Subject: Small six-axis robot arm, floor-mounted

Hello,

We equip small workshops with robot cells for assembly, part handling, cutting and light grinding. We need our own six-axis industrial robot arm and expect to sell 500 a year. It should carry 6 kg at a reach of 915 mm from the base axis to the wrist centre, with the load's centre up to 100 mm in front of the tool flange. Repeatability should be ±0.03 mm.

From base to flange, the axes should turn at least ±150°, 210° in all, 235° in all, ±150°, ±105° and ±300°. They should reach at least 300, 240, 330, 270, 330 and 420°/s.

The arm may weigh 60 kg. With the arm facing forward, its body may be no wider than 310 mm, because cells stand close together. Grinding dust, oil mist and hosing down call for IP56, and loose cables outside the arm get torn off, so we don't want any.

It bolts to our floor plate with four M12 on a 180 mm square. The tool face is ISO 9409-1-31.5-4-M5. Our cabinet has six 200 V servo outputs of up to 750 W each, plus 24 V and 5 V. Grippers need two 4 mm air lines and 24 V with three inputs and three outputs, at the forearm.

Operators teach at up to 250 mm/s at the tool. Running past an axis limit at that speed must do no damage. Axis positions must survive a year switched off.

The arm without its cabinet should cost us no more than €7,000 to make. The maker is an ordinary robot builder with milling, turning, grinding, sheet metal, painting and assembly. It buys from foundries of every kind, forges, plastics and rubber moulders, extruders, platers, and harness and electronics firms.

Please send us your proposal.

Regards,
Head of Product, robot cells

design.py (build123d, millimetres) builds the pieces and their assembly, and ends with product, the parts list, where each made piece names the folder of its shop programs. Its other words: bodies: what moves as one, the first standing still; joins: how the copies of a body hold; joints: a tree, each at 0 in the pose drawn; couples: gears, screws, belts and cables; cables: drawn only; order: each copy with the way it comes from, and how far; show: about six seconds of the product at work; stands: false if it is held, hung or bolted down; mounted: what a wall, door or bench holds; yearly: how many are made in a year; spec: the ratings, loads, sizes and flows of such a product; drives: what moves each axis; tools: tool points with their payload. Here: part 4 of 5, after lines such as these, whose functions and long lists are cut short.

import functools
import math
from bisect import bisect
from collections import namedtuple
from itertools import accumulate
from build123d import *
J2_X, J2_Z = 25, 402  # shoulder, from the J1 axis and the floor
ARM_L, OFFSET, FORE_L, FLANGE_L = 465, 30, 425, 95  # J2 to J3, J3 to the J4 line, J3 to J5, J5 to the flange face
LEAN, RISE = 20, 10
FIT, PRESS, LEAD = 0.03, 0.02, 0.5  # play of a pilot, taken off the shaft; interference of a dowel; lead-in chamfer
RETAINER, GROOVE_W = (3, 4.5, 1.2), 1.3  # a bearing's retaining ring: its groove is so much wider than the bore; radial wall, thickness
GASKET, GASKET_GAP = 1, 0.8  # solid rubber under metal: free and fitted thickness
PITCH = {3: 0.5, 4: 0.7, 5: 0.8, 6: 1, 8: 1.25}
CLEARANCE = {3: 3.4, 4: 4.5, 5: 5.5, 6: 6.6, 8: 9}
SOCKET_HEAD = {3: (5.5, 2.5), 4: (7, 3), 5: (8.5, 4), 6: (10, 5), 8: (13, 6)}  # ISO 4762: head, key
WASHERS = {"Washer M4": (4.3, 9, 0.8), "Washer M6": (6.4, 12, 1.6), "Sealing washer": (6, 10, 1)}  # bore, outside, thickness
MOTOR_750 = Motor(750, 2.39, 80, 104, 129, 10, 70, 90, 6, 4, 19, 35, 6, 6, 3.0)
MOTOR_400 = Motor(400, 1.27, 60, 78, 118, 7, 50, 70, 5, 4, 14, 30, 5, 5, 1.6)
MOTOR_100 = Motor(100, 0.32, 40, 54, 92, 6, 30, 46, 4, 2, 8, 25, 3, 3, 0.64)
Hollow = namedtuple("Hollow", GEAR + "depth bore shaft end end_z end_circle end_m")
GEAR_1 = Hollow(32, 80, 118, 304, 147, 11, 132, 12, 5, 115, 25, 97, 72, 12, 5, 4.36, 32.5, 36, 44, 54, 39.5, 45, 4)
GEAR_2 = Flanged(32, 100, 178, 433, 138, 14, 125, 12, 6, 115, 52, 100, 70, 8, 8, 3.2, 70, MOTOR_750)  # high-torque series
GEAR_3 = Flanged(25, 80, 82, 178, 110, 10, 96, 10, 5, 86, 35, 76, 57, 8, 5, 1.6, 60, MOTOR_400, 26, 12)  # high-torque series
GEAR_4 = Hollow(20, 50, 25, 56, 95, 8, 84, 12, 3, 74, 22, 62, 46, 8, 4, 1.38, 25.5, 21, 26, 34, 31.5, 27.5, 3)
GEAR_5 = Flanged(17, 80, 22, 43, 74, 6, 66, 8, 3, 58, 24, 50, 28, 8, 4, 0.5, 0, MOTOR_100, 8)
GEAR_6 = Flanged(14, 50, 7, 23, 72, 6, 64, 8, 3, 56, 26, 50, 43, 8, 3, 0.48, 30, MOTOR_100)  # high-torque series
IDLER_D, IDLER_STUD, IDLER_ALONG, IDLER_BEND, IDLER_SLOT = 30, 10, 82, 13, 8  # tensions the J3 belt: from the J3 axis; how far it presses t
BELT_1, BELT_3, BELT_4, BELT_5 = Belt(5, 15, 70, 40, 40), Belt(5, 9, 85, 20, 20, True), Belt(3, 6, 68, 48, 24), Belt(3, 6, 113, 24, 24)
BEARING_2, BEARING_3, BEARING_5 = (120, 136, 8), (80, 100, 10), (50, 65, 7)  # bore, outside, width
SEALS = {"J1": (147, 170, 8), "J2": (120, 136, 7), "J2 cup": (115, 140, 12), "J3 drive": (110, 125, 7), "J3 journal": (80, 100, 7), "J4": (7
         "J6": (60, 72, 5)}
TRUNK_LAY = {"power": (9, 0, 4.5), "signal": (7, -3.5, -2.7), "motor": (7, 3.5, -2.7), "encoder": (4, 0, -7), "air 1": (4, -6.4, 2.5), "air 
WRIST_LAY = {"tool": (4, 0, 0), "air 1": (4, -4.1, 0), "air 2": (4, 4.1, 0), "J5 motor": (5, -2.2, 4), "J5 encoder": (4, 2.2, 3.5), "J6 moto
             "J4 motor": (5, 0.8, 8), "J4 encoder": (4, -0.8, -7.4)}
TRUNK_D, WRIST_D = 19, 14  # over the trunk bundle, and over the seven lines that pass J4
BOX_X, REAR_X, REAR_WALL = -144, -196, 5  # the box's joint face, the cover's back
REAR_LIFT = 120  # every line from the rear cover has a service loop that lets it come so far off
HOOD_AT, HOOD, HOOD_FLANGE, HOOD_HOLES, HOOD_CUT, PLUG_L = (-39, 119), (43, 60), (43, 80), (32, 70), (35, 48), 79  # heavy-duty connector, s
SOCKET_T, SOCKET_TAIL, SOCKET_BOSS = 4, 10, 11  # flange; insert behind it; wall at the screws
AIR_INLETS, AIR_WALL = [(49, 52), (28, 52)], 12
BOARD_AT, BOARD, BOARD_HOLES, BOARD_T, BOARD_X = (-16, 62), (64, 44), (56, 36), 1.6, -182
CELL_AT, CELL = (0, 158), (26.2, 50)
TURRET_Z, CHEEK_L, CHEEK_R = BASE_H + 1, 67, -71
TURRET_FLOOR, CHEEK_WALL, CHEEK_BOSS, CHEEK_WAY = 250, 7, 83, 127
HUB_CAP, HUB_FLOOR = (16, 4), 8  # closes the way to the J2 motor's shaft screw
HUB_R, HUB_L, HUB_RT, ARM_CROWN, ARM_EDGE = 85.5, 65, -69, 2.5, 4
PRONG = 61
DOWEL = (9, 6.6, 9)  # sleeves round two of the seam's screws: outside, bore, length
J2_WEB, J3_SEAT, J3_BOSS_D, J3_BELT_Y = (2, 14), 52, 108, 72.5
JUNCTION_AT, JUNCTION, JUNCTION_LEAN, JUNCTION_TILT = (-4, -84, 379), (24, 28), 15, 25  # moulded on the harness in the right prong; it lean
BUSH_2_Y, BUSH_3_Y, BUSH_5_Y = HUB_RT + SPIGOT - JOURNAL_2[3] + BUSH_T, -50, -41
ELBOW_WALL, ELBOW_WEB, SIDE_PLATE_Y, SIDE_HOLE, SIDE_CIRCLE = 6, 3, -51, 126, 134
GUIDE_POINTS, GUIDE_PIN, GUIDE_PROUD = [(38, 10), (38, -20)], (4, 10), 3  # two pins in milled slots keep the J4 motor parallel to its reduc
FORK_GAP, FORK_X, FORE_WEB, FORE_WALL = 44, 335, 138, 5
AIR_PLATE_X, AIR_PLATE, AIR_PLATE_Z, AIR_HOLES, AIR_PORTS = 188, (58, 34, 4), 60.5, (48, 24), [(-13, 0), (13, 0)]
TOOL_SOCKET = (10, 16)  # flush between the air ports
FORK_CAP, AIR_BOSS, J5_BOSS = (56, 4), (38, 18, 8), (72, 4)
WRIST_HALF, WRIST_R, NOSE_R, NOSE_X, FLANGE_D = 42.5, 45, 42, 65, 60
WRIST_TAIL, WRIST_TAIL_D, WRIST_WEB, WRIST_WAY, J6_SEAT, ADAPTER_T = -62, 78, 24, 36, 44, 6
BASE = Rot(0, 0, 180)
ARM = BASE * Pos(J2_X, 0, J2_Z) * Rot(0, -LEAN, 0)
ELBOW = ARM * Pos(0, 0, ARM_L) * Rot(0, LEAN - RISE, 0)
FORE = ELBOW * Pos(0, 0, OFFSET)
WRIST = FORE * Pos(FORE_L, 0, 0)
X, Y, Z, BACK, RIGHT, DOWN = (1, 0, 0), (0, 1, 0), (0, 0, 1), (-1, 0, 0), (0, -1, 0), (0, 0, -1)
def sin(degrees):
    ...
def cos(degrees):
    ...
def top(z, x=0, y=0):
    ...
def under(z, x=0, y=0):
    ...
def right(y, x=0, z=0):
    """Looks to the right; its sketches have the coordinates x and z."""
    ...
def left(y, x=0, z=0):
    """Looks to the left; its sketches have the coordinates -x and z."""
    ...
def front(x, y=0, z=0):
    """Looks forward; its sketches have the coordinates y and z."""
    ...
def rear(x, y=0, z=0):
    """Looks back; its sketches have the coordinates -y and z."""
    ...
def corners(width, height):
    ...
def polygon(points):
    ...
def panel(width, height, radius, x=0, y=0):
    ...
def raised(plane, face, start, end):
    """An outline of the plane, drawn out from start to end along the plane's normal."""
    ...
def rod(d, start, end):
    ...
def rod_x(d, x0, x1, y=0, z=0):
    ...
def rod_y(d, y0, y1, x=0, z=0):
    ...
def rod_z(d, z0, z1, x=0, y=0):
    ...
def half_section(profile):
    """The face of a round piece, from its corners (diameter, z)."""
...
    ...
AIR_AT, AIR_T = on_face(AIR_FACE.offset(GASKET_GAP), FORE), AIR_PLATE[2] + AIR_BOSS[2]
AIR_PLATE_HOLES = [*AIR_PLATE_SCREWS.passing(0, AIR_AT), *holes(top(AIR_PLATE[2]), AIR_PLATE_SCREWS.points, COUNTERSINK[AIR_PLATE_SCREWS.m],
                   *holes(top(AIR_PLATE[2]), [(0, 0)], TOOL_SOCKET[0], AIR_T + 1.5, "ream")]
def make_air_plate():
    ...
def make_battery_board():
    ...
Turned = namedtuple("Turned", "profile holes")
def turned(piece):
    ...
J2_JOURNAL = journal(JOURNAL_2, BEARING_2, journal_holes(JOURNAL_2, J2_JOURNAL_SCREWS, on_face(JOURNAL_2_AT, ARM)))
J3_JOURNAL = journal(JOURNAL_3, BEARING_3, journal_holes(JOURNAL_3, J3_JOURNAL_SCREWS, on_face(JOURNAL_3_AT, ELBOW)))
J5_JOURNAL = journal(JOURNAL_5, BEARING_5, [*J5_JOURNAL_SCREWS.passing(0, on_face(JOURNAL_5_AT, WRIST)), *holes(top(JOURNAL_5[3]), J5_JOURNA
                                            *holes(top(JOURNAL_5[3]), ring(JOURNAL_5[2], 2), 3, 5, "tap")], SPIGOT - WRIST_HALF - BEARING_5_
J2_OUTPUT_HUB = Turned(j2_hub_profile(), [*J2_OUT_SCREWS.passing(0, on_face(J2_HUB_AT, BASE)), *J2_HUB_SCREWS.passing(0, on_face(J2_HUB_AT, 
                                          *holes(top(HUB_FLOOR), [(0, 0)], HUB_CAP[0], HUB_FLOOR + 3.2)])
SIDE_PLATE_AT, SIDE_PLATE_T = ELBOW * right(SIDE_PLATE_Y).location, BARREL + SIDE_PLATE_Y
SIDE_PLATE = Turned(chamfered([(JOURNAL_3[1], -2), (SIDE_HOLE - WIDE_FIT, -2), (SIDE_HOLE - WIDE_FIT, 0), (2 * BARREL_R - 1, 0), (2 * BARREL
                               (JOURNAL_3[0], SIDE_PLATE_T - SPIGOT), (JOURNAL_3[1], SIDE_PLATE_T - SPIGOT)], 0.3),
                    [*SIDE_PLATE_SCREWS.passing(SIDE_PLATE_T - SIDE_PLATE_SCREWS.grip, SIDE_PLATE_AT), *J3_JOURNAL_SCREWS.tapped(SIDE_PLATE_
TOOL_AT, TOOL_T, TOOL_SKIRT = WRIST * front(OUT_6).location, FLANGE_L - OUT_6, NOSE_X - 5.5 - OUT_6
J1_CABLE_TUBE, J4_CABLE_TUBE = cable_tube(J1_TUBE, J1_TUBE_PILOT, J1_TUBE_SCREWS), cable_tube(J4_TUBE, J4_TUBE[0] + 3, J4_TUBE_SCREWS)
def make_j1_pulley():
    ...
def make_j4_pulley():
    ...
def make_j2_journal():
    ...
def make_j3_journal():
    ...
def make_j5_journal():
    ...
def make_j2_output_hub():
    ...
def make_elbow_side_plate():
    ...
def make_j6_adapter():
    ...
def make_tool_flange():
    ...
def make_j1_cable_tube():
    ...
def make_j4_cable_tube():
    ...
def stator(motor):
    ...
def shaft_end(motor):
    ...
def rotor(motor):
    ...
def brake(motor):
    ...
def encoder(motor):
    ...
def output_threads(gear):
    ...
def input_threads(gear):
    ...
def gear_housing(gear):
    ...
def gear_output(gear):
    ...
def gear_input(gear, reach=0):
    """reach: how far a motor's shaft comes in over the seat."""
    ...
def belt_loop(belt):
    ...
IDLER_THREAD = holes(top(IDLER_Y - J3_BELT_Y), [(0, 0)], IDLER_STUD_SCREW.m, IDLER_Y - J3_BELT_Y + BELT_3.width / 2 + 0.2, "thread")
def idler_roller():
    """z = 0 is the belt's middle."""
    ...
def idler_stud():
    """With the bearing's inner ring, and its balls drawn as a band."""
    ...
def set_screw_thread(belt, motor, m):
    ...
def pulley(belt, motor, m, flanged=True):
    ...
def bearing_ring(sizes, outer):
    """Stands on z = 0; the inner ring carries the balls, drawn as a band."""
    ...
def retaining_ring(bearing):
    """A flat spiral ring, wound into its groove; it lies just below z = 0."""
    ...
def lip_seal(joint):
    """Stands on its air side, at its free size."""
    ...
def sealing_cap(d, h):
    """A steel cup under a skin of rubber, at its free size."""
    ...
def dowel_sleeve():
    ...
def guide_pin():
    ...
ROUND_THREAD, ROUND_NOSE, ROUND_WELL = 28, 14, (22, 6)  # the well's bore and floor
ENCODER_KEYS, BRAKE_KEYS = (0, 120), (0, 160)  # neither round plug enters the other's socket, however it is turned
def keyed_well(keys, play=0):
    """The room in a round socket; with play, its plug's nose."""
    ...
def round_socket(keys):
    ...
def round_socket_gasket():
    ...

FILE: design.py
def power_socket_gasket():
    return flange_gasket(panel(*HOOD_FLANGE, 2), panel(*HOOD_CUT, 6.5), HOOD_SCREWS.points, HOOD_SCREWS.m)


def round_plug(keys):
    with BuildPart() as part:
        revolve(half_section([(0, 4.2 + ROUND_NOSE), (ROUND_THREAD, 4.2 + ROUND_NOSE), (ROUND_THREAD, 7.5), (34, 7.5), (35, 8.5), (35, 23), (33, 25), (27, 25), (27, 66), (0, 66)]), Axis.Z)
        with BuildSketch(top(66)):
            RegularPolygon(14, 8, major_radius=False, rotation=22.5)
        extrude(amount=PLUG_L - 66)
        chamfer(part.faces().sort_by(Axis.Z)[-1].edges(), 1)
        add(rod_z(16, 60, PLUG_L), mode=Mode.SUBTRACT)
        add(keyed_well(keys, 0.1))
    return part.part


def power_socket():
    with BuildPart() as part:
        with BuildSketch():
            RectangleRounded(*HOOD_FLANGE, 2)
            with Locations(*corners(*HOOD_HOLES)):
                Circle(CLEARANCE[HOOD_SCREWS.m] / 2, mode=Mode.SUBTRACT)
        extrude(amount=SOCKET_T)
        add([raised(top(0), panel(*HOOD, 3), SOCKET_T, 22), raised(top(0), panel(HOOD_CUT[0] - 1, HOOD_CUT[1] - 1, 6.5), -SOCKET_TAIL, 30)])
    return part.part


def power_plug():
    # a lever latches the hood to the socket; it is not drawn
    gland = Plane((0, -HOOD[1] / 2 + 6, PLUG_L - 13), x_dir=(1, 0, 0), z_dir=(0, -cos(15), sin(15)))
    ribs = [(d, z + dz) for z in (13, 20, 27) for d, dz in ((19, 0), (26, 0), (26, 3), (19, 3))]
    with BuildPart() as part:
        with BuildSketch(top(22)):
            RectangleRounded(*HOOD, 3)
        extrude(amount=PLUG_L - 22)
        chamfer(part.faces().sort_by(Axis.Z)[-1].edges(), 1.5)
        add(gland * Solid.revolve(half_section([(0, 0), (23, 0), (23, 10), (19, 10), *ribs, (19, 34), (28, 34), (28, 45), (25, 50), (19, 53), (14, 53), (14, 46), (0, 46)]), 360, Axis.Z))
        add(raised(top(0), panel(HOOD_CUT[0] - 0.9, HOOD_CUT[1] - 0.9, 6.5), 22, 30.1), mode=Mode.SUBTRACT)
    return part.part


FITTING_H, FITTING_THREAD = 16.7, 5


@functools.cache
def air_fitting():
    with BuildPart() as part:
        revolve(half_section([(3, -FITTING_THREAD), (5.2, -FITTING_THREAD), (6, 0.4 - FITTING_THREAD), (6, 0), (9.8, 0), (9.8, 14), (6, 14.5), (6, 15.5), (9, 15.5), (9, FITTING_H), (4.2, FITTING_H), (4.2, 1.7), (3, 1.7)]), Axis.Z)
        with BuildSketch():
            RegularPolygon(5, 6, major_radius=False)
            Circle(3, mode=Mode.SUBTRACT)
        extrude(amount=4)
    return part.part


def p_clip(d):
    with BuildPart() as part:
        with BuildSketch(right(0)):
            with Locations((0, d / 2 + 1.5)):
                Circle(d / 2 + 1.5)
            Rectangle(d / 2 + 13, CLIP_LEG, align=Align.MIN)
            with Locations((0, d / 2 + 1.5)):
                Circle(d / 2, mode=Mode.SUBTRACT)
        extrude(amount=6, both=True)
        add(rod_z(4.3, -1, 3, d / 2 + 7), mode=Mode.SUBTRACT)
    return part.part


def ring_terminal():
    with BuildPart() as part:
        with BuildSketch():
            Circle(4.25)
            Rectangle(9, 3, align=(Align.MIN, Align.CENTER))
            Circle(2.15, mode=Mode.SUBTRACT)
        extrude(amount=TERMINAL_T)
        add(rod_x(4.9, 7.8, TERMINAL_L, 0, TERMINAL_AXIS))
    return part.part


def cell():
    with BuildPart() as part:
        Cylinder(CELL[0] / 2, CELL[1], rotation=(90, 0, 0))
        chamfer(part.edges().filter_by(GeomType.CIRCLE), 0.5)
    return part.part


LEAD_THREAD = J3_LEAD_SCREW.tapped(0, on_face(LEAD_3, ARM))


def lead_nose(play=0):
    """One corner is cut off as a key."""
    x0, x1, y = 2 - LEAD_PLUG[0] / 2 - play, 2 - LEAD_PLUG[0] / 2 + LEAD_NOSE[0] + play, LEAD_NOSE[1] / 2 + play
    return raised(top(0), polygon([(x0, -y), (x1, -y), (x1, y - 2.5), (x1 - 2.5, y), (x0, y)]), -LEAD_NOSE[2] - play, 0)


def lead_plug():
    with BuildPart() as part:
        with BuildSketch():
            RectangleRounded(*LEAD_PLUG[:2], 2)
            with Locations(*J3_LEAD_SCREW.points):
                Circle(CLEARANCE[J3_LEAD_SCREW.m] / 2, mode=Mode.SUBTRACT)
        extrude(amount=LEAD_PLUG[2])
        add(lead_nose())
    return part.part


def lead_socket(ears=True):
    with BuildPart() as part:
        with BuildSketch():
            RectangleRounded(*LEAD_PLUG[:2], 2)
        extrude(amount=-LEAD_SOCKET_H)
        if ears:
            with BuildSketch(top(-LEAD_SOCKET_H)):
                SlotCenterToCenter(2 * LEAD_EARS[0], 10)
                with Locations(*LEAD_SOCKET_SCREWS.points):
                    Circle(CLEARANCE[LEAD_SOCKET_SCREWS.m] / 2, mode=Mode.SUBTRACT)
            extrude(amount=EAR_T)
        add([lead_nose(0.1), *tools(LEAD_THREAD)], mode=Mode.SUBTRACT)
    return part.part


def junction():
    """A splice, moulded over the harness and over the socket for the J3 motor's leads; its ears lie on z = 0. The air tubes pass through it."""
    d, length = JUNCTION
    socket_at, socket = JUNCTION_SEAT.location.inverse() * LEAD_3.location, lead_socket(ears=False)
    with BuildPart() as part:
        with BuildSketch():
            SlotCenterToCenter(2 * JUNCTION_SCREWS.points[0][0], 10)
            with Locations(*JUNCTION_SCREWS.points):
                Circle(CLEARANCE[4] / 2, mode=Mode.SUBTRACT)
        extrude(amount=JUNCTION_SCREWS.grip)
        add([JUNCTION_BODY * rod_y(d, -length / 2, length / 2), socket_at * socket])
        add(rod(8, (socket_at * Pos(-7, -6.3, -5.5)).position, (0, 7, 0)))
        for line in ("air 1", "air 2"):
            (bore, u0, v0), (_, u1, v1) = TRUNK_LAY[line], WRIST_LAY[line]
            add(JUNCTION_BODY * rod(bore, (u0, -length / 2 - 1, v0), (u1, length / 2 + 1, v1)), mode=Mode.SUBTRACT)
    return part.part


def tool_socket():
    """Its face is z = 0, closed by a screw cap."""
    d, length = TOOL_SOCKET
    with BuildPart() as part:
        revolve(half_section([(0, -length), (7, -length), (7, -AIR_T), (d - 0.6, -AIR_T), (d + PRESS, 0.5 - AIR_T), (d + PRESS, 0), (8.4, 0), (8.4, -0.5), (8, -0.5), (8, 0), (0, 0)]), Axis.Z)
        with BuildSketch():
            RegularPolygon(1.5, 6, major_radius=False)
        extrude(amount=-2, mode=Mode.SUBTRACT)
    return part.part


# ---------------------------------------------------------------- Bought: screws and washers
def washer(piece):
    bore, od, t = WASHERS[piece]
    return turned(Turned([(bore, 0), (od, 0), (od, t), (bore, t)], []))

@functools.cache
def screw(piece):
    standard, size = next(s.bought for s in Screws.every if s.piece == piece).split(" M")
    m, length = map(int, size.split("x"))
    (head, socket), tip = SOCKET_HEAD[m], [(0, -length), (m - PITCH[m], -length), (m, PITCH[m] / 2 - length)]
    outline, high, socket = {"ISO4762": ([(m, 0), (head, 0), (head, 0.9 * m), (head - 0.2 * m, m), (0, m)], m, socket),
                             "ISO10642": ([(m, -0.62 * m), (2.24 * m, 0), (0, 0)], 0, m / 2 + 0.5), "ISO4026": ([(m, 0), (0, 0)], 0, m / 2)}[standard]
    with BuildPart() as part:
        revolve(half_section([*tip, *outline]), Axis.Z)
        with BuildSketch(top(high)):
            RegularPolygon(socket / 2, 6, major_radius=False)
        extrude(amount=-m / 2, mode=Mode.SUBTRACT)
    return part.part


# ---------------------------------------------------------------- Assembly
def on_shaft(stage, motor_plane):
    """A rotor."""
    return stage.driver * Pos(0, 0, (motor_plane.origin - stage.plane.origin).dot(motor_plane.z_dir))


def on_input(stage, seat):
    """A reducer's input."""
    return stage.driven * Pos(0, 0, (seat.origin - stage.plane.origin).dot(stage.plane.z_dir)) * Rot(0 if seat.z_dir.dot(stage.plane.z_dir) > 0 else 180, 0, 0)


MOTOR_PLACES = {MOTOR_750: [on_face(MOTOR_1, BASE), on_face(MOTOR_2, ARM)], MOTOR_400: [on_face(MOTOR_3, ARM)], MOTOR_100: [on_face(MOTOR_4, ELBOW), on_face(MOTOR_5, FORE), on_face(MOTOR_6, WRIST)]}
FITTING_PLACES = [*(on_face(rear(REAR_X, y, z), BASE) for y, z in AIR_INLETS), *(on_face(front(REAR_X + AIR_WALL, y, z), BASE) for y, z in AIR_INLETS),
                  *(on_face(under(AIR_PORT_Z, AIR_PLATE_X + x, y), FORE) for x, y in AIR_PORTS)]
BEARING_PLACES = [on_face(BEARING_2_AT, BASE), on_face(BEARING_3_AT, ARM), on_face(BEARING_5_AT, FORE)]

if __name__ == "__main__":
    assembly = Compound(children=[
        BASE * make_pedestal(),  # Pedestal-1
        on_face(BOTTOM_FACE, BASE) * make_bottom_gasket(),  # Bottom gasket-1
        on_face(BOTTOM_FACE, BASE) * make_bottom_plate(),  # Bottom plate-1
        STOP_AT * make_stop_block(),  # Stop block-1
        *[on_face(flank, BASE) * make_stop_buffer() for flank in STOP_FLANKS],  # Stop buffer
        *[place * p_clip(TRUNK_D) for place in (on_face(CLIP_CHEEK, BASE), on_face(CLIP_ARM, ARM), on_face(CLIP_BASE, BASE))],  # Large clip
        REAR_AT * make_rear_gasket(),  # Rear gasket-1
        REAR_AT * make_rear_cover(),  # Rear cover-1
        *[on_face(face, BASE) * round_socket_gasket() for face in ROUND_FACES],  # Round socket gasket
        on_face(ROUND_FACES[0].offset(GASKET_GAP), BASE) * round_socket(ENCODER_KEYS),  # Round socket-1
        on_face(ROUND_FACES[0].offset(GASKET_GAP), BASE) * round_plug(ENCODER_KEYS),  # Round plug-1
        on_face(ROUND_FACES[1].offset(GASKET_GAP), BASE) * round_socket(BRAKE_KEYS),  # Brake socket-1
        on_face(ROUND_FACES[1].offset(GASKET_GAP), BASE) * round_plug(BRAKE_KEYS),  # Brake plug-1
        on_face(HOOD_FACE, BASE) * power_socket_gasket(),  # Power socket gasket-1
        on_face(HOOD_FACE.offset(GASKET_GAP), BASE) * power_socket(),  # Power socket-1
        on_face(HOOD_FACE.offset(GASKET_GAP), BASE) * power_plug(),  # Power plug-1
        *[on_face(post, BASE) * ring_terminal() for post in (EARTH_BASE, EARTH_TURRET)],  # Earth terminal
        *[place * air_fitting() for place in FITTING_PLACES],  # Air fitting
        on_face(front(BOARD_X, *BOARD_AT), BASE) * make_battery_board(),  # Battery board-1
        on_face(CLIP_CELL, BASE) * p_clip(CELL[0]),  # Cell clip-1
        on_face(CLIP_CELL.offset(CELL[0] / 2 + 1.5), BASE) * cell(),  # Cell-1
        *[place * stator(MOTOR_750) for place in MOTOR_PLACES[MOTOR_750]],  # Large stator
        *[place * brake(MOTOR_750) for place in MOTOR_PLACES[MOTOR_750]],  # Large brake
        *[place * encoder(MOTOR_750) for place in MOTOR_PLACES[MOTOR_750]],  # Large encoder
        *[place * rotor(MOTOR_750) for place in (BASE * on_shaft(STAGE_1, MOTOR_1), on_face(MOTOR_2, ARM))],  # Large rotor
        on_face(MOTOR_1, BASE) * make_j1_motor_plate(),  # J1 motor plate-1
        BASE * STAGE_1.driver * pulley(BELT_1, MOTOR_750, 5),  # J1 motor pulley-1
        on_face(STAGE_1.plane, BASE) * belt_loop(BELT_1),  # J1 belt-1
        BASE * STAGE_1.driven * make_j1_pulley(),  # J1 pulley-1
        BASE * on_input(STAGE_1, SEAT_1) * gear_input(GEAR_1),  # J1 wave generator-1
        on_face(SEAT_1, BASE) * gear_housing(GEAR_1),  # J1 reducer housing-1
        on_face(SEAT_1, BASE) * gear_output(GEAR_1),  # J1 reducer output-1
        BASE * make_turret(),  # Turret-1
        on_face(top(TURRET_Z + 1), BASE) * lip_seal("J1"),  # J1 seal-1
        on_face(top(TURRET_FLOOR), BASE) * make_j1_cable_tube(),  # J1 cable tube-1
        on_face(DECK_FACE, BASE) * make_deck_gasket(),  # Deck gasket-1
        on_face(DECK_FACE, BASE) * make_deck_hatch(),  # Deck hatch-1
        on_face(SHOULDER_R, BASE) * make_shoulder_gasket(),  # Shoulder gasket-1
        on_face(SHOULDER_L, BASE) * TURNED_OVER * make_shoulder_gasket(),  # Shoulder gasket-2
        on_face(SHOULDER_R, BASE) * make_right_shoulder_cover(),  # Right shoulder cover-1
        on_face(SHOULDER_L, BASE) * make_left_shoulder_cover(),  # Left shoulder cover-1
        *[on_face(seat, BASE) * make_deck_pad() for seat in DECK_SEATS],  # Deck pad
        on_face(J2_HUB_AT, BASE) * make_j2_output_hub(),  # J2 output hub-1
        on_face(J2_HUB_AT.offset(HUB_FLOOR), BASE) * sealing_cap(*HUB_CAP),  # Hub cap-1
        BEARING_PLACES[0] * bearing_ring(BEARING_2, True),  # J2 outer ring-1
        BEARING_PLACES[0] * bearing_ring(BEARING_2, False),  # J2 inner ring-1
        BEARING_PLACES[0] * retaining_ring(BEARING_2),  # J2 retaining ring-1
        on_face(right(CHEEK_R - 0.5, J2_X, J2_Z), BASE) * lip_seal("J2"),  # J2 seal-1
        ARM * make_upper_arm(),  # Upper arm-1
        on_face(FOLD_SEAT, ARM) * make_buffer(),  # Buffer-1
        *[on_face(plane, ARM) * dowel_sleeve() for plane in DOWEL_PLANES],  # Dowel sleeve
        ARM * make_arm_side(),  # Arm side-1
        on_face(JOURNAL_2_AT, ARM) * make_j2_journal(),  # J2 journal-1
        on_face(right(BUSH_2_Y), ARM) * make_j2_bush(),  # J2 bush-1
        on_face(MOTOR_2.offset(J2_WEB[1] - J2_WEB[0]), ARM) * gear_input(GEAR_2, MOTOR_750.shaft_l + J2_WEB[0] - J2_WEB[1]),  # J2 wave generator-1
        on_face(SEAT_2, ARM) * gear_housing(GEAR_2),  # J2 reducer housing-1
        on_face(SEAT_2, ARM) * Rot(0, 0, LEAN) * gear_output(GEAR_2),  # J2 reducer output-1
        on_face(right(HUB_L - 2.5), ARM) * lip_seal("J2 cup"),  # J2 cup seal-1
        on_face(JUNCTION_SEAT, ARM) * junction(),  # Junction-1
        *[place * lead_plug() for place in (on_face(LEAD_3, ARM), on_face(LEAD_6, FORE))],  # Lead plug
        on_face(MOTOR_3, ARM) * stator(MOTOR_400),  # Medium stator-1
        on_face(MOTOR_3, ARM) * brake(MOTOR_400),  # Medium brake-1
        on_face(MOTOR_3, ARM) * encoder(MOTOR_400),  # Medium encoder-1
        ARM * on_shaft(STAGE_3, MOTOR_3) * rotor(MOTOR_400),  # Medium rotor-1
        on_face(MOTOR_3, ARM) * make_j3_motor_plate(),  # J3 motor plate-1
        ARM * STAGE_3.driver * pulley(BELT_3, MOTOR_400, 4, flanged=False),  # J3 motor pulley-1
        ARM * STAGE_3.driven * pulley(BELT_3, MOTOR_400, 4),  # J3 pulley-1
        on_face(STAGE_3.plane, ARM) * belt_loop(BELT_3),  # J3 belt-1
        on_face(IDLER_FACE, ARM) * make_j3_idler_plate(),  # J3 idler plate-1
        on_face(IDLER_AT, ARM) * idler_stud(),  # J3 idler stud-1
        on_face(IDLER_AT, ARM) * idler_roller(),  # J3 idler roller-1
        ARM * on_input(STAGE_3, SEAT_3) * gear_input(GEAR_3),  # J3 wave generator-1
        on_face(SEAT_3, ARM) * gear_housing(GEAR_3),  # J3 reducer housing-1
        on_face(right(J3_SEAT), ELBOW) * gear_output(GEAR_3),  # J3 reducer output-1
        BEARING_PLACES[1] * bearing_ring(BEARING_3, True),  # J3 outer ring-1
        BEARING_PLACES[1] * bearing_ring(BEARING_3, False),  # J3 inner ring-1
        BEARING_PLACES[1] * retaining_ring(BEARING_3),  # J3 retaining ring-1
        on_face(right(-PRONG - 1, 0, ARM_L), ARM) * lip_seal("J3 journal"),  # J3 journal seal-1
        on_face(EGG_RIGHT, ARM) * make_elbow_gasket(),  # Elbow gasket-1
        on_face(EGG_LEFT, ARM) * TURNED_OVER * make_elbow_gasket(),  # Elbow gasket-2
        on_face(EGG_RIGHT, ARM) * make_right_elbow_cover(),  # Right elbow cover-1
        on_face(EGG_LEFT, ARM) * make_left_elbow_cover(),  # Left elbow cover-1
        ELBOW * make_elbow_housing(),  # Elbow housing-1
        on_face(right(J3_SEAT - 1.5), ELBOW) * lip_seal("J3 drive"),  # J3 drive seal-1
        SIDE_PLATE_AT * make_elbow_side_plate(),  # Elbow side plate-1
        on_face(JOURNAL_3_AT, ELBOW) * make_j3_journal(),  # J3 journal-1
        on_face(right(BUSH_3_Y), ELBOW) * make_j3_bush(),  # J3 bush-1
        on_face(HATCH_FACE, ELBOW) * make_hatch_gasket(),  # Hatch gasket-1
        on_face(HATCH_FACE, ELBOW) * make_elbow_hatch(),  # Elbow hatch-1
        *[place * stator(MOTOR_100) for place in MOTOR_PLACES[MOTOR_100]],  # Small stator
        *[place * brake(MOTOR_100) for place in MOTOR_PLACES[MOTOR_100]],  # Small brake
        *[place * encoder(MOTOR_100) for place in MOTOR_PLACES[MOTOR_100]],  # Small encoder
        *[place * rotor(MOTOR_100) for place in (ELBOW * on_shaft(STAGE_4, MOTOR_4), FORE * on_shaft(STAGE_5, MOTOR_5), on_face(MOTOR_6, WRIST))],  # Small rotor
        *[on_face(left(ELBOW_WEB - GUIDE_PROUD, *point), ELBOW) * guide_pin() for point in GUIDE_POINTS],  # Guide pin
        ELBOW * make_j4_motor_bracket(),  # J4 motor bracket-1
        *[place * pulley(BELT_5, MOTOR_100, 3) for place in (ELBOW * STAGE_4.driver, FORE * STAGE_5.driver)],  # Small pulley
        on_face(STAGE_4.plane, ELBOW) * belt_loop(BELT_4),  # J4 belt-1
        ELBOW * STAGE_4.driven * make_j4_pulley(),  # J4 pulley-1
        ELBOW * on_input(STAGE_4, SEAT_4) * gear_input(GEAR_4),  # J4 wave generator-1
        on_face(SEAT_4, ELBOW) * gear_housing(GEAR_4),  # J4 reducer housing-1
        on_face(SEAT_4, ELBOW) * gear_output(GEAR_4),  # J4 reducer output-1
        FORE * make_forearm(),  # Forearm-1
        on_face(front(FORE_X), FORE) * lip_seal("J4"),  # J4 seal-1
        on_face(front(FORE_WEB), FORE) * make_j4_cable_tube(),  # J4 cable tube-1
        on_face(front(FORK_X), FORE) * sealing_cap(*FORK_CAP),  # Sealing cap-1
        on_face(AIR_FACE, FORE) * make_air_gasket(),  # Air gasket-1
        AIR_AT * make_air_plate(),  # Air plate-1
        AIR_AT * Pos(0, 0, AIR_PLATE[2]) * tool_socket(),  # Tool socket-1
        on_face(CLIP_FORE, FORE) * p_clip(WRIST_D),  # Small clip-1
        on_face(LEAD_6, FORE) * lead_socket(),  # Lead socket-1
        on_face(MOTOR_5, FORE) * make_j5_motor_plate(),  # J5 motor plate-1
        FORE * STAGE_5.driven * pulley(BELT_5, MOTOR_100, 3, flanged=False),  # J5 pulley-1

        on_face(STAGE_5.plane, FORE) * belt_loop(BELT_5),  # J5 belt-1
        FORE * on_input(STAGE_5, SEAT_5) * gear_input(GEAR_5),  # J5 wave generator-1
        on_face(SEAT_5, FORE) * gear_housing(GEAR_5),  # J5 reducer housing-1
        on_face(SEAT_5, FORE) * gear_output(GEAR_5),  # J5 reducer output-1
        BEARING_PLACES[2] * bearing_ring(BEARING_5, True),  # J5 outer ring-1
        BEARING_PLACES[2] * bearing_ring(BEARING_5, False),  # J5 inner ring-1
        on_face(right(-FORK_GAP - 0.2, FORE_L), FORE) * lip_seal("J5 journal"),  # J5 journal seal-1
        on_face(SHORT_FACE, FORE) * make_short_gasket(),  # Short gasket-1
        on_face(SHORT_FACE, FORE) * make_short_forearm_cover(),  # Short forearm cover-1
        on_face(LONG_FACE, FORE) * make_long_gasket(),  # Long gasket-1
        on_face(LONG_FACE, FORE) * make_long_forearm_cover(),  # Long forearm cover-1
        WRIST * make_wrist_body(),  # Wrist body-1
        on_face(right(WRIST_HALF - 0.5), WRIST) * lip_seal("J5"),  # J5 seal-1
        on_face(JOURNAL_5_AT, WRIST) * make_j5_journal(),  # J5 journal-1
        on_face(right(BUSH_5_Y), WRIST) * make_j5_bush(),  # J5 bush-1
        on_face(MOTOR_6, WRIST) * make_j6_adapter(),  # J6 adapter-1
        on_face(SEAT_6, WRIST) * gear_input(GEAR_6, MOTOR_100.shaft_l - ADAPTER_T),  # J6 wave generator-1
        on_face(SEAT_6, WRIST) * gear_housing(GEAR_6),  # J6 reducer housing-1
        on_face(SEAT_6, WRIST) * gear_output(GEAR_6),  # J6 reducer output-1
        on_face(rear(NOSE_X), WRIST) * lip_seal("J6"),  # J6 seal-1
        TOOL_AT * make_tool_flange(),  # Tool flange-1
        *[place * washer("Washer M4") for place in Screws.washer_places("Washer M4")],  # Washer M4
        *[place * washer("Washer M6") for place in Screws.washer_places("Washer M6")],  # Washer M6
        *[place * washer("Sealing washer") for place in Screws.washer_places("Sealing washer")],  # Sealing washer
        *[place * screw("Countersunk screw M3x10") for place in Screws.places("Countersunk screw M3x10")],  # Countersunk screw M3x10
        *[place * screw("Countersunk screw M4x12") for place in Screws.places("Countersunk screw M4x12")],  # Countersunk screw M4x12
        *[place * screw("Screw M3x6") for place in Screws.places("Screw M3x6")],  # Screw M3x6
        *[place * screw("Screw M3x8") for place in Screws.places("Screw M3x8")],  # Screw M3x8
        *[place * screw("Screw M3x12") for place in Screws.places("Screw M3x12")],  # Screw M3x12
        *[place * screw("Screw M3x16") for place in Screws.places("Screw M3x16")],  # Screw M3x16
        *[place * screw("Screw M3x20") for place in Screws.places("Screw M3x20")],  # Screw M3x20
        *[place * screw("Screw M4x6") for place in Screws.places("Screw M4x6")],  # Screw M4x6
        *[place * screw("Screw M4x10") for place in Screws.places("Screw M4x10")],  # Screw M4x10
        *[place * screw("Screw M4x12") for place in Screws.places("Screw M4x12")],  # Screw M4x12
        *[place * screw("Screw M4x16") for place in Screws.places("Screw M4x16")],  # Screw M4x16
        *[place * screw("Screw M4x25") for place in Screws.places("Screw M4x25")],  # Screw M4x25
        *[place * screw("Screw M4x35") for place in Screws.places("Screw M4x35")],  # Screw M4x35
        *[place * screw("Screw M4x50") for place in Screws.places("Screw M4x50")],  # Screw M4x50
        *[place * screw("Screw M5x12") for place in Screws.places("Screw M5x12")],  # Screw M5x12
        *[place * screw("Screw M5x16") for place in Screws.places("Screw M5x16")],  # Screw M5x16
        *[place * screw("Screw M5x20") for place in Screws.places("Screw M5x20")],  # Screw M5x20
        *[place * screw("Screw M6x16") for place in Screws.places("Screw M6x16")],  # Screw M6x16
        *[place * screw("Screw M6x20") for place in Screws.places("Screw M6x20")],  # Screw M6x20
        *[place * screw("Screw M6x25") for place in Screws.places("Screw M6x25")],  # Screw M6x25
        *[place * screw("Screw M6x40") for place in Screws.places("Screw M6x40")],  # Screw M6x40
        *[place * screw("Screw M6x45") for place in Screws.places("Screw M6x45")],  # Screw M6x45
        *[place * screw("Screw M6x50") for place in Screws.places("Screw M6x50")],  # Screw M6x50
        *[place * screw("Screw M8x35") for place in Screws.places("Screw M8x35")],  # Screw M8x35
        *[place * screw("Set screw M3x4") for place in Screws.places("Set screw M3x4")],  # Set screw M3x4
        *[place * screw("Set screw M4x4") for place in Screws.places("Set screw M4x4")],  # Set screw M4x4
        *[place * screw("Set screw M5x12") for place in Screws.places("Set screw M5x12")],  # Set screw M5x12
        *[place * screw("Set screw M6x5") for place in Screws.places("Set screw M6x5")],  # Set screw M6x5
    ])


# ---------------------------------------------------------------- The product
BLUE, BLACK, CAST, ALLOY = "#2f55e0 paint", "black plastic", "aluminium A356", "aluminium 6061-T6"


def made(names, material, finish, **more):
    return {name: {"folder": name.lower().replace(" ", "_"), "material": material, "finish": finish, **more} for name in names.split(", ")}


def bought(name, material, finish, grams, thread=(), **more):
    return {"bought": name, "material": material, "finish": finish, "grams": round(grams, 1), **({"threads": list(thread)} if thread else {}), **more}


def motor_pieces(size, motor):
    name, grams = f"AC servo motor {motor.watts} W 200 V, frame {motor.frame}, with 24 V brake and 17-bit absolute encoder", 1000 * motor.kg
    return {f"{size} stator": bought(name, "steel", "black paint", 0.52 * grams), f"{size} rotor": bought(name, "steel", "steel", 0.22 * grams, threads(shaft_end(motor))),
            f"{size} brake": bought(name, "steel", "dark grey paint", 0.21 * grams), f"{size} encoder": bought(name, "PA6", "#b02020 plastic", 0.05 * grams)}


def gear_pieces(joint, gear):
    hollow = isinstance(gear, Hollow)
    shaft = "a hollow input shaft in two ball bearings" if hollow else "an input shaft in two ball bearings" if gear.stub else "a keyed bore for the motor's shaft"
    name, grams = f"strain wave reducer size {gear.size}, {gear.ratio}:1, {gear.rated} N m, sealed, with crossed roller bearing and {shaft}", 1000 * gear.kg
    return {f"{joint} reducer housing": bought(name, "steel", "steel", 0.68 * grams), f"{joint} reducer output": bought(name, "steel", "steel", 0.13 * grams, threads(output_threads(gear))),
            f"{joint} wave generator": bought(name, "steel", "blackened steel", 0.19 * grams, threads(input_threads(gear)) if hollow else ())}


def ring_grams(sizes, density):
    bore, od, w = sizes
    return math.pi / 4 * (od ** 2 - bore ** 2) * w * density / 1000


def pulley_piece(belt, motor, m, grams, kind="flanged"):
    return bought(f"hubless {kind} pulley HTD {belt.pitch}M, {belt.driver} teeth, for {belt.width} belt, bore {motor.shaft} with keyway", "aluminium", "aluminium", grams, threads(set_screw_thread(belt, motor, m)))


def thread(male, d, pitch, z0, z1):
    return [{"male": male, "d": d, "pitch": pitch, "from": [0, 0, z0], "to": [0, 0, z1]}]


def round_pieces(name, poles, keys):
    kind = f"shell {ROUND_THREAD}, {poles} poles, keys {keys[1]} degrees apart"
    return {f"{name} socket": bought(f"circular flange socket, {kind}", "zinc", "black paint", 45, thread(True, ROUND_THREAD, 1.5, SOCKET_T, SOCKET_T + ROUND_NOSE)),
            f"{name} plug": bought(f"circular plug with cable clamp, {kind}", "zinc", "black paint", 85, thread(False, ROUND_THREAD, 1.5, 7.5, SOCKET_T + ROUND_NOSE))}


TIE = "screw-down mount with a releasable cable tie, drawn tight round"
IDLER = f"smooth belt idler {IDLER_D} x {BELT_3.width}: sealed ball bearing on a stud with an M{IDLER_STUD_SCREW.m} thread"
LEAD_KIND = "keyed 12-pole 250 V 6 A"
POWER_PLUG = "heavy-duty connector size 6B, 24 poles + PE, 250 V 10 A: bulkhead housing and latching hood with cable gland"
pieces = {
    **made("Pedestal, Rear cover, Turret, Upper arm, Arm side, Elbow housing, Forearm, Wrist body", CAST, BLUE),  # the links are heat treated to T6
    **made("Right shoulder cover, Left shoulder cover, Right elbow cover, Left elbow cover, Elbow hatch, Short forearm cover, Long forearm cover", "PC-ABS", BLUE),
    **made("Bottom plate, Deck hatch", "mild steel S235", BLUE), **made("Elbow side plate, Air plate", ALLOY, BLUE),
    **made("J1 motor plate, J3 motor plate, J3 idler plate, J5 motor plate, J4 motor bracket", "mild steel S235", "zinc steel"),
    **made("Stop block", "mild steel S235", "blackened steel"), **made("J2 output hub", "steel C45", "zinc steel"), **made("J2 journal, J3 journal, J5 journal, Tool flange", "steel C45", "nickel"),
    **made("J1 pulley, J4 pulley, J6 adapter, J4 cable tube", ALLOY, "aluminium"), **made("J1 cable tube", "acetal (POM)", "white plastic"),
    **made("Stop buffer, Buffer, Deck pad, J2 bush, J3 bush, J5 bush", "rubber NBR", "black rubber"),
    **made("Bottom gasket, Rear gasket, Deck gasket, Air gasket", "rubber NBR", "#2443b0 rubber"),
    **made("Shoulder gasket, Elbow gasket, Hatch gasket, Short gasket, Long gasket", "foam", "#2443b0 rubber"), **made("Battery board", "FR4", "green"),
    **motor_pieces("Large", MOTOR_750), **motor_pieces("Medium", MOTOR_400), **motor_pieces("Small", MOTOR_100),
    **{name: piece for k, gear in enumerate((GEAR_1, GEAR_2, GEAR_3, GEAR_4, GEAR_5, GEAR_6)) for name, piece in gear_pieces(f"J{k + 1}", gear).items()},
    **{f"{joint} belt": bought(f"{'high-torque ' * (b is BELT_3)}timing belt HTD {b.pitch * b.teeth}-{b.pitch}M-{b.width}", "rubber CR", "black rubber", b.pitch ** 2 * b.teeth * b.width / 1200)
       for joint, b in (("J1", BELT_1), ("J3", BELT_3), ("J4", BELT_4), ("J5", BELT_5))},
    "J1 motor pulley": pulley_piece(BELT_1, MOTOR_750, 5, 135), "J3 pulley": pulley_piece(BELT_3, MOTOR_400, 4, 17),
    "J3 motor pulley": pulley_piece(BELT_3, MOTOR_400, 4, 12, "plain"), "Small pulley": pulley_piece(BELT_5, MOTOR_100, 3, 9), "J5 pulley": pulley_piece(BELT_5, MOTOR_100, 3, 6, "plain"),
    "J3 idler roller": bought(IDLER, "steel", "steel", 24), "J3 idler stud": bought(IDLER, "steel", "steel", 16, threads(IDLER_THREAD)),
    **{f"{joint} {side} ring": bought("sealed thin-section ball bearing {} x {} x {}".format(*sizes), "steel", "steel", ring_grams(sizes, 2.9))
       for joint, sizes in (("J2", BEARING_2), ("J3", BEARING_3), ("J5", BEARING_5)) for side in ("outer", "inner")},
    **{f"{joint} retaining ring": bought(f"spiral retaining ring for a bore of {od}, {RETAINER[2]} thick", "spring steel", "steel", ring_grams((od - 6, od + 3, RETAINER[2]), 7.8), flexible=True)
       for joint, (_, od, _) in (("J2", BEARING_2), ("J3", BEARING_3))},
    **{f"{joint} seal": bought("radial shaft seal {} x {} x {} NBR".format(*sizes), "rubber NBR", "black rubber", ring_grams(sizes, 1.6)) for joint, sizes in SEALS.items()},
    "Sealing cap": bought("rubber-covered end cap {} x {}".format(*FORK_CAP), "rubber NBR", "black rubber", 14),
    "Hub cap": bought("rubber-covered end cap {} x {}".format(*HUB_CAP), "rubber NBR", "black rubber", 2),
    "Dowel sleeve": bought("hollow dowel {} x {} x {}".format(*DOWEL), "steel", "steel", 2), "Guide pin": {"bought": "ISO2338 {}x{}".format(*GUIDE_PIN)},
    **round_pieces("Round", 26, ENCODER_KEYS), **round_pieces("Brake", 20, BRAKE_KEYS),
    "Power socket": bought(POWER_PLUG, "aluminium", "black paint", 130), "Power plug": bought(POWER_PLUG, "aluminium", "black paint", 230),
    "Round socket gasket": bought("flange gasket for shell 28", "rubber NBR", "black rubber", 1), "Power socket gasket": bought("flange gasket for size 6B", "rubber NBR", "black rubber", 2),
    "Earth terminal": bought("insulated ring lug for M4 and 2.5 mm2 wire", "copper", "tin", 1),
    "Air fitting": bought("push-in pneumatic fitting M6, 4 mm tube, straight, 10 bar", "brass", BLACK, 8, thread(True, 6, 1, 0, -FITTING_THREAD)),
    "Cell": bought("lithium thionyl chloride cell ER26500 3.6 V 8.5 Ah with leads and plug, primary", "steel", "#6a3fa0 plastic", 55),
    "Cell clip": bought("nylon P-clip 26", "PA6", BLACK, 3), "Large clip": bought(f"{TIE} {TRUNK_D}", "PA6", BLACK, 3), "Small clip": bought(f"{TIE} {WRIST_D}", "PA6", BLACK, 2),
    "Tool socket": bought("press-in M8 socket, 8 poles, 30 V 1.5 A, IP67, with screw cap", "brass", "nickel", 7),
    "Junction": bought(f"overmoulded splice of the harness, 250 V, with two ears and a {LEAD_KIND} socket", "TPE", BLACK, 26, threads(J3_LEAD_SCREW.tapped(0, on_face(JUNCTION_SEAT, ARM)))),
    "Lead plug": bought(f"{LEAD_KIND} plug with a hood and a screw lock", "PA6", BLACK, 7), "Lead socket": bought(f"{LEAD_KIND} socket with two ears", "PA6", BLACK, 7, threads(LEAD_THREAD)),
    **{s.piece: {"bought": s.bought, "finish": "blackened steel"} for s in Screws.every}, "Washer M4": {"bought": "ISO7089 M4"}, "Washer M6": {"bought": "ISO7089 M6"},
    "Sealing washer": bought("bonded seal for M6, 10 across, steel ring with an NBR lip", "steel", "zinc steel", 0.4),
}


def copies(names):
    return [name if name[-2] == "-" else f"{name}-1" for name in names.split(", ")]


def motor_copies(size, k, parts=("stator", "brake", "encoder")):
    return ", ".join(f"{size} {part}-{k}" for part in parts)


BODIES = {
    "base": "Pedestal",
    "turret": "Turret, J1 reducer output, J1 seal, J1 cable tube, Deck gasket, Deck hatch, Deck pad, Deck pad-2, Shoulder gasket, Shoulder gasket-2, Right shoulder cover, Left shoulder cover, Large clip, J2 output hub, "
              "Hub cap, Earth terminal-2, J2 reducer output, J2 outer ring, J2 retaining ring, J2 seal",
    "upper arm": f"Upper arm, Dowel sleeve, Dowel sleeve-2, Arm side, J2 journal, J2 bush, J2 inner ring, J2 reducer housing, J2 cup seal, {motor_copies('Large', 2)}, Large clip-2, Junction, Lead plug, Buffer, "
                 f"{motor_copies('Medium', 1)}, J3 motor plate, J3 belt, J3 idler plate, J3 idler stud, J3 reducer housing, J3 outer ring, J3 retaining ring, J3 journal seal, Elbow gasket, Elbow gasket-2, "
                 "Right elbow cover, Left elbow cover",
    "elbow": f"Elbow housing, J3 reducer output, J3 drive seal, Elbow side plate, J3 journal, J3 bush, J3 inner ring, Hatch gasket, Elbow hatch, {motor_copies('Small', 1)}, J4 motor bracket, J4 belt, "
             "J4 reducer housing, Guide pin, Guide pin-2",
    "forearm": f"Forearm, J4 reducer output, J4 seal, J4 cable tube, Sealing cap, Air gasket, Air plate, Air fitting-5, Air fitting-6, Tool socket, Small clip, {motor_copies('Small', 2)}, J5 motor plate, J5 belt, "
               "Lead socket, Lead plug-2, J5 reducer housing, J5 outer ring, J5 journal seal, Short gasket, Short forearm cover, Long gasket, Long forearm cover",
    "wrist": f"Wrist body, J5 reducer output, J5 seal, J5 journal, J5 bush, J5 inner ring, {motor_copies('Small', 3)}, J6 adapter, J6 reducer housing, J6 seal",
    "flange": "Tool flange, J6 reducer output",
    "J1 input": "J1 wave generator, J1 pulley", "J1 rotor": "Large rotor, J1 motor pulley", "J2 rotor": "Large rotor-2, J2 wave generator",
    "J3 input": "J3 wave generator, J3 pulley", "J3 rotor": "Medium rotor, J3 motor pulley", "J3 idler": "J3 idler roller", "J4 input": "J4 wave generator, J4 pulley", "J4 rotor": "Small rotor, Small pulley",
    "J5 input": "J5 wave generator, J5 pulley", "J5 rotor": "Small rotor-2, Small pulley-2", "J6 rotor": "Small rotor-3, J6 wave generator",
}


def spot(link, point=(0, 0, 0)):
    return [round(v, 3) for v in (link * Pos(*point)).position]


def way(link, direction):
    return [round(v, 5) for v in (link * Pos(*direction)).position - link.position]


def hinge(name, on, moves, link, point, axis, *limits):
    return {"name": name, "type": "hinge", "on": on, "moves": moves, "at": spot(link, point), "axis": way(link, axis), **({"range": list(limits)} if limits else {})}


def shaft(name, on, link, point, axis):
    return hinge(name, on, name, link, point, axis)


joints = [
    hinge("J1", "base", "turret", BASE, (0, 0, OUT_1 - 8), Z, -170, 170), hinge("J2", "turret", "upper arm", ARM, (0, 0, 0), Y, -80, 155), hinge("J3", "upper arm", "elbow", ELBOW, (0, 0, 0), Y, -210, 55),
    hinge("J4", "elbow", "forearm", FORE, (OUT_4 - 8, 0, 0), X, -170, 170), hinge("J5", "forearm", "wrist", WRIST, (0, 0, 0), Y, -120, 120), hinge("J6", "wrist", "flange", WRIST, (OUT_6 - 8, 0, 0), X, -360, 360),
    shaft("J1 input", "base", BASE, SEAT_1.origin, Z), shaft("J1 rotor", "base", BASE, MOTOR_1.origin, Z), shaft("J2 rotor", "upper arm", ARM, MOTOR_2.origin, Y),
    shaft("J3 input", "upper arm", ARM, SEAT_3.origin, Y), shaft("J3 rotor", "upper arm", ARM, MOTOR_3.origin, Y), shaft("J3 idler", "upper arm", ARM, IDLER_AT.origin, Y),
    shaft("J4 input", "elbow", ELBOW, SEAT_4.origin, X), shaft("J4 rotor", "elbow", ELBOW, MOTOR_4.origin, X),
    shaft("J5 input", "forearm", FORE, SEAT_5.origin, Y), shaft("J5 rotor", "forearm", FORE, MOTOR_5.origin, Y), shaft("J6 rotor", "wrist", WRIST, MOTOR_6.origin, X),
]


def geared(follows, joint, ratio):
    """A reducer's output turns against its input; at J2 the housing is the part that moves."""
    return {"follows": follows, "drive": joint, "ratio": ratio, "between": copies(f"{joint} wave generator, {joint} reducer output"), "unit": True}


def belted(joint, pulleys):
    return {"follows": f"{joint} rotor", "drive": f"{joint} input", "between": copies(pulleys), "belt": f"{joint} belt-1"}


couples = [geared("J1 input", "J1", -GEAR_1.ratio), belted("J1", "J1 motor pulley, J1 pulley"), geared("J2 rotor", "J2", GEAR_2.ratio), geared("J3 input", "J3", -GEAR_3.ratio), belted("J3", "J3 motor pulley, J3 pulley"),
           geared("J4 input", "J4", -GEAR_4.ratio), belted("J4", "Small pulley, J4 pulley"), geared("J5 input", "J5", -GEAR_5.ratio), belted("J5", "Small pulley-2, J5 pulley"), geared("J6 rotor", "J6", -GEAR_6.ratio),
           {**belted("J3", "J3 idler roller, J3 pulley"), "follows": "J3 idler", "crossed": True}]

EFFICIENCY, OVERLOAD = 0.75, 3  # of a reducer with its belt; a motor's peak over its rated torque


def drive(joint, size, k, motor, gear, belt, speed):
    """Rated and peak torque are the lesser of what the motor gives and the reducer bears. No motor runs faster than 5000 rpm."""
    torque = motor.torque * EFFICIENCY * gear.ratio * (belt.driven / belt.driver if belt else 1)
    return {"joint": joint, "by": copies(motor_copies(size, k, ("stator", "rotor"))), "rated": min(gear.rated, round(torque)), "peak": min(gear.peak, round(OVERLOAD * torque)), "speed": speed, "brake": True}


drives = [drive("J1", "Large", 1, MOTOR_750, GEAR_1, BELT_1, 337.5), drive("J2", "Large", 2, MOTOR_750, GEAR_2, None, 270), drive("J3", "Medium", 1, MOTOR_400, GEAR_3, BELT_3, 375),
          drive("J4", "Small", 1, MOTOR_100, GEAR_4, BELT_4, 300), drive("J5", "Small", 2, MOTOR_100, GEAR_5, BELT_5, 375), drive("J6", "Small", 3, MOTOR_100, GEAR_6, None, 468)]

joins = [[*copies(pair), how] for how, pairs in {
    "press": ["J1 seal, Turret", "J2 seal, Turret", "J2 cup seal, Upper arm", "J3 drive seal, Elbow housing", "J3 journal seal, Arm side", "J4 seal, Forearm", "J5 journal seal, Forearm", "J5 seal, Wrist body",
              "J6 seal, Wrist body", "Hub cap, J2 output hub", "Sealing cap, Forearm", "Dowel sleeve, Upper arm", "Dowel sleeve-2, Upper arm", "Tool socket, Air plate",
              "J2 bush, Large brake-2", "J3 bush, Elbow side plate", "J5 bush, J5 journal", "Guide pin, Elbow housing", "Guide pin-2, Elbow housing"],
    "glue": ["J2 outer ring, Turret", "J2 inner ring, J2 journal", "J3 outer ring, Arm side", "J3 inner ring, J3 journal", "J5 outer ring, Forearm", "J5 inner ring, J5 journal",
             "Stop buffer, Stop block", "Stop buffer-2, Stop block", "Buffer, Upper arm", "Deck pad, Turret", "Deck pad-2, Turret"],
    "snap": ["J2 retaining ring, Turret", "J3 retaining ring, Arm side"], "clamp": ["Cell, Cell clip"]}.items() for pair in pairs]


def put(names, link=None, direction=Z, travel=40):
    return {"put": [names] if names[0] == "@" else copies(names), **({"from": way(link, direction), "travel": travel} if link else {})}


def driven(*sets):
    return [{"put": names, "from": way(s.link, s.plane.z_dir), "travel": s.length + 10} for s in sets for names in (s.washers, s.names) if names]


def group(name, steps, link, direction, travel):
    return [{"group": name, "steps": steps}, put("@" + name, link, direction, travel)]


def led_in(name, link, *moves):
    """A group that goes in round a corner; the moves take it out again."""
    return {"put": ["@" + name], "path": [way(link, move) for move in moves]}


def reducer(joint):
    return f"{joint} reducer housing, {joint} reducer output, {joint} wave generator"


def servo(size, k):
    return motor_copies(size, k, ("stator", "rotor", "brake", "encoder"))


def belt_on(joint):
    return {"put": [f"{joint} belt-1"], "in_place": "threaded"}  # it is laid slack over both pulleys, then the motor, or at J3 the idler, is drawn along its slots


def closed(face, link, gasket, cover, *sets):
    return [put(gasket, on_face(face, link)), put(cover, on_face(face, link), Z, 60), *driven(*sets)]


def motor_group(joint, motor, link, plane, plate, pulley_copy, screws, set_screw):
    at = on_face(plane, link)
    return {"group": f"{joint} motor", "steps": [put(motor), put(plate, at), *driven(screws), put(pulley_copy, at), *driven(set_screw)]}


rear_cover_steps = [
    put("Rear cover"), put("Round socket gasket, Round socket gasket-2, Power socket gasket", REAR_AT), put("Round socket, Brake socket", REAR_AT), put("Power socket, Power plug", REAR_AT),
    *driven(ROUND_SCREWS, HOOD_SCREWS), put("Air fitting, Air fitting-2", REAR_AT), put("Air fitting-3, Air fitting-4", REAR_AT, DOWN, 60), put("Battery board", REAR_AT, DOWN, 60), *driven(BOARD_SCREWS),
    *group("cell", [put("Cell"), put("Cell clip", BASE, Y)], REAR_AT, DOWN, 60), *driven(CELL_SCREW)]
turret_steps = [put("Turret"), put("J1 seal", BASE, DOWN), put("J2 outer ring, J2 inner ring", BASE, Y), put("J2 retaining ring", BASE, Y), put("J2 seal", BASE, Y),
                put("Large clip, Earth terminal-2", BASE, RIGHT), *driven(CHEEK_CLIP_SCREW, TURRET_EARTH_SCREW), put("Deck pad, Deck pad-2", BASE)]
J3_MOTOR_WAY = [(0, -16, -7), (0, -50, 0), (3, -10, 0), (0, -80, 0)]  # under the saddle and past the seam's bosses
arm_steps = [
    put("Upper arm"), put(reducer("J2"), ARM, Y, 70), *driven(J2_GEAR_SCREWS), put("J2 cup seal", ARM, Y), put("Buffer", on_face(FOLD_SEAT, ARM)),
    *group("J3 reducer", [put(reducer("J3")), put("J3 pulley", ARM, Y), *driven(J3_SET_SCREWS[0])], ARM, RIGHT, 150), *driven(J3_GEAR_SCREWS),
    motor_group("J3", servo("Medium", 1), ARM, MOTOR_3, "J3 motor plate", "J3 motor pulley", J3_MOTOR_SCREWS, J3_SET_SCREWS[1]), led_in("J3 motor", ARM, *J3_MOTOR_WAY),
    belt_on("J3"), *driven(J3_PLATE_SCREWS),
    {"group": "J3 idler", "steps": [put("J3 idler stud, J3 idler roller"), put("J3 idler plate", ARM, Y), *driven(IDLER_STUD_SCREW)]}, led_in("J3 idler", ARM, (0, 13, 0), (0, 0, 16), (0, 50, 0)), *driven(IDLER_SCREWS),
    *group("elbow housing", [put("Elbow housing"), put("J3 drive seal", ELBOW, Y), put("Guide pin, Guide pin-2", ELBOW, RIGHT, 80)], ELBOW, RIGHT, 130), *driven(J3_OUT_SCREWS),
    *group("J4 reducer", [put(reducer("J4")), put("J4 pulley", ELBOW, BACK), *driven(J4_PULLEY_SCREWS)], ELBOW, X, 70), *driven(J4_GEAR_SCREWS),
    motor_group("J4", servo("Small", 1), ELBOW, MOTOR_4, "J4 motor bracket", "Small pulley", J4_MOTOR_SCREWS, J4_SET_SCREW),
    led_in("J4 motor", ELBOW, (0, -GUIDE_PROUD - 0.2, 0), (-16, 0, 0), (0, 0, 5), (0, -80, 0)), belt_on("J4"), *driven(BRACKET_SCREWS),
    put("Elbow side plate", ELBOW, RIGHT), *driven(SIDE_PLATE_SCREWS), put("Dowel sleeve, Dowel sleeve-2", ARM, RIGHT, 60),
    *group("arm side", [put("Arm side"), put("J3 outer ring, J3 inner ring", ARM, Y), put("J3 retaining ring", ARM, Y), put("J3 journal seal", ARM, Y),
                        put("Junction", ARM, RIGHT), *driven(JUNCTION_SCREWS), put("Large clip-2", ARM, Y, 60), *driven(ARM_CLIP_SCREW)], ARM, RIGHT, 80),  # the harness is tied into the open half
    *driven(*SEAM_SCREWS), put("Lead plug", ARM, RIGHT), *driven(J3_LEAD_SCREW), put("J3 journal", ARM, RIGHT, 50), *driven(J3_JOURNAL_SCREWS)]
order = [
    put("Pedestal"), *group("J1 reducer", [put(reducer("J1")), put("J1 pulley", BASE, DOWN), *driven(J1_PULLEY_SCREWS)], BASE, Z, 90), *driven(J1_GEAR_SCREWS),
    motor_group("J1", servo("Large", 1), BASE, MOTOR_1, "J1 motor plate", "J1 motor pulley", J1_MOTOR_SCREWS, J1_SET_SCREW), put("@J1 motor", BASE, BACK, 160), belt_on("J1"), *driven(J1_PLATE_SCREWS),
    put("Earth terminal, Large clip-3", BASE, DOWN), *driven(BASE_EARTH_SCREW, BASE_CLIP_SCREW), put("Stop block", BASE, Z, 60), *driven(STOP_SCREWS), put("Stop buffer", BASE, RIGHT), put("Stop buffer-2", BASE, Y),
    *group("turret", turret_steps, BASE, Z, 60), *driven(J1_OUT_SCREWS), put("J1 cable tube", BASE, Z, 160), *driven(J1_TUBE_SCREWS), *closed(DECK_FACE, BASE, "Deck gasket", "Deck hatch", DECK_SCREWS),
    *group("arm", arm_steps, BASE, Z, 200), put("J2 output hub", ARM, Y, 60), *driven(J2_OUT_SCREWS, J2_HUB_SCREWS),  # the hub sets the axis of J2, before the journal floats to it
    put(servo("Large", 2), ARM, RIGHT, 160), *driven(J2_MOTOR_SCREWS, J2_SHAFT_SCREW), put("Hub cap", ARM, Y), put("J2 journal", ARM, RIGHT, 70), *driven(J2_JOURNAL_SCREWS),
    *group("forearm", [put("Forearm"), put("J4 seal", FORE, BACK), put("J5 journal seal", FORE, RIGHT), put("J5 outer ring, J5 inner ring", FORE, RIGHT), *driven(TOP_PLUG)], FORE, X, 40), *driven(J4_OUT_SCREWS),
    put("J4 cable tube", FORE, X, 420), *driven(J4_TUBE_SCREWS), put("Sealing cap", FORE, X, 150), put("Small clip", FORE, RIGHT, 100), *driven(FORE_CLIP_SCREW),
    put("Air gasket", FORE), *group("air plate", [put("Air plate"), put("Tool socket", FORE), put("Air fitting-5, Air fitting-6", FORE, DOWN), *driven(AIR_PLUGS)], FORE, Z, 40), *driven(AIR_PLATE_SCREWS),
    *group("wrist body", [put("Wrist body"), put("J5 seal", WRIST, Y)], WRIST, X, 130),
    *group("J5 reducer", [put(reducer("J5")), put("J5 pulley", FORE, Y), *driven(J5_SET_SCREWS[0])], FORE, Y, 50), *driven(J5_GEAR_SCREWS, J5_OUT_SCREWS), put("J5 journal", FORE, RIGHT), *driven(J5_JOURNAL_SCREWS),
    motor_group("J5", servo("Small", 2), FORE, MOTOR_5, "J5 motor plate", "Small pulley-2", J5_MOTOR_SCREWS, J5_SET_SCREWS[1]), put("@J5 motor", FORE, Y, 130), belt_on("J5"), *driven(J5_PLATE_SCREWS),
    *group("J6 drive", [put(servo("Small", 3)), put("J6 adapter", WRIST, X), *driven(J6_MOTOR_SCREWS), put(reducer("J6"), WRIST, X), *driven(J6_SHAFT_SCREW)], WRIST, X, 130), *driven(J6_GEAR_SCREWS),
    put("J6 seal", WRIST, X), put("Tool flange", WRIST, X), *driven(J6_OUT_SCREWS),
    put("J2 bush, J3 bush", ARM, RIGHT, 70), put("J5 bush", FORE, RIGHT),  # as the harness's two ends are drawn through
    put("Lead socket", FORE, RIGHT, 60), *driven(LEAD_SOCKET_SCREWS), put("Lead plug-2", FORE, RIGHT), *driven(J6_LEAD_SCREW),
    *closed(SHORT_FACE, FORE, "Short gasket", "Short forearm cover", SHORT_SCREWS), *closed(LONG_FACE, FORE, "Long gasket", "Long forearm cover", LONG_SCREWS),
    *closed(HATCH_FACE, ELBOW, "Hatch gasket", "Elbow hatch", ELBOW_HATCH_SCREWS),
    *closed(EGG_RIGHT, ARM, "Elbow gasket", "Right elbow cover", EGG_R_SCREWS), *closed(EGG_LEFT, ARM, "Elbow gasket-2", "Left elbow cover", EGG_L_SCREWS),
    *closed(SHOULDER_R, BASE, "Shoulder gasket", "Right shoulder cover", SHOULDER_R_SCREWS), *closed(SHOULDER_L, BASE, "Shoulder gasket-2", "Left shoulder cover", SHOULDER_L_SCREWS),
    put("Rear gasket", REAR_AT), *group("rear cover", rear_cover_steps, REAR_AT, Z, REAR_LIFT), *driven(REAR_TOP_SCREWS, REAR_LOW_SCREWS), put("Round plug, Brake plug", REAR_AT),
    *closed(BOTTOM_FACE, BASE, "Bottom gasket", "Bottom plate", BOTTOM_SCREWS),
]
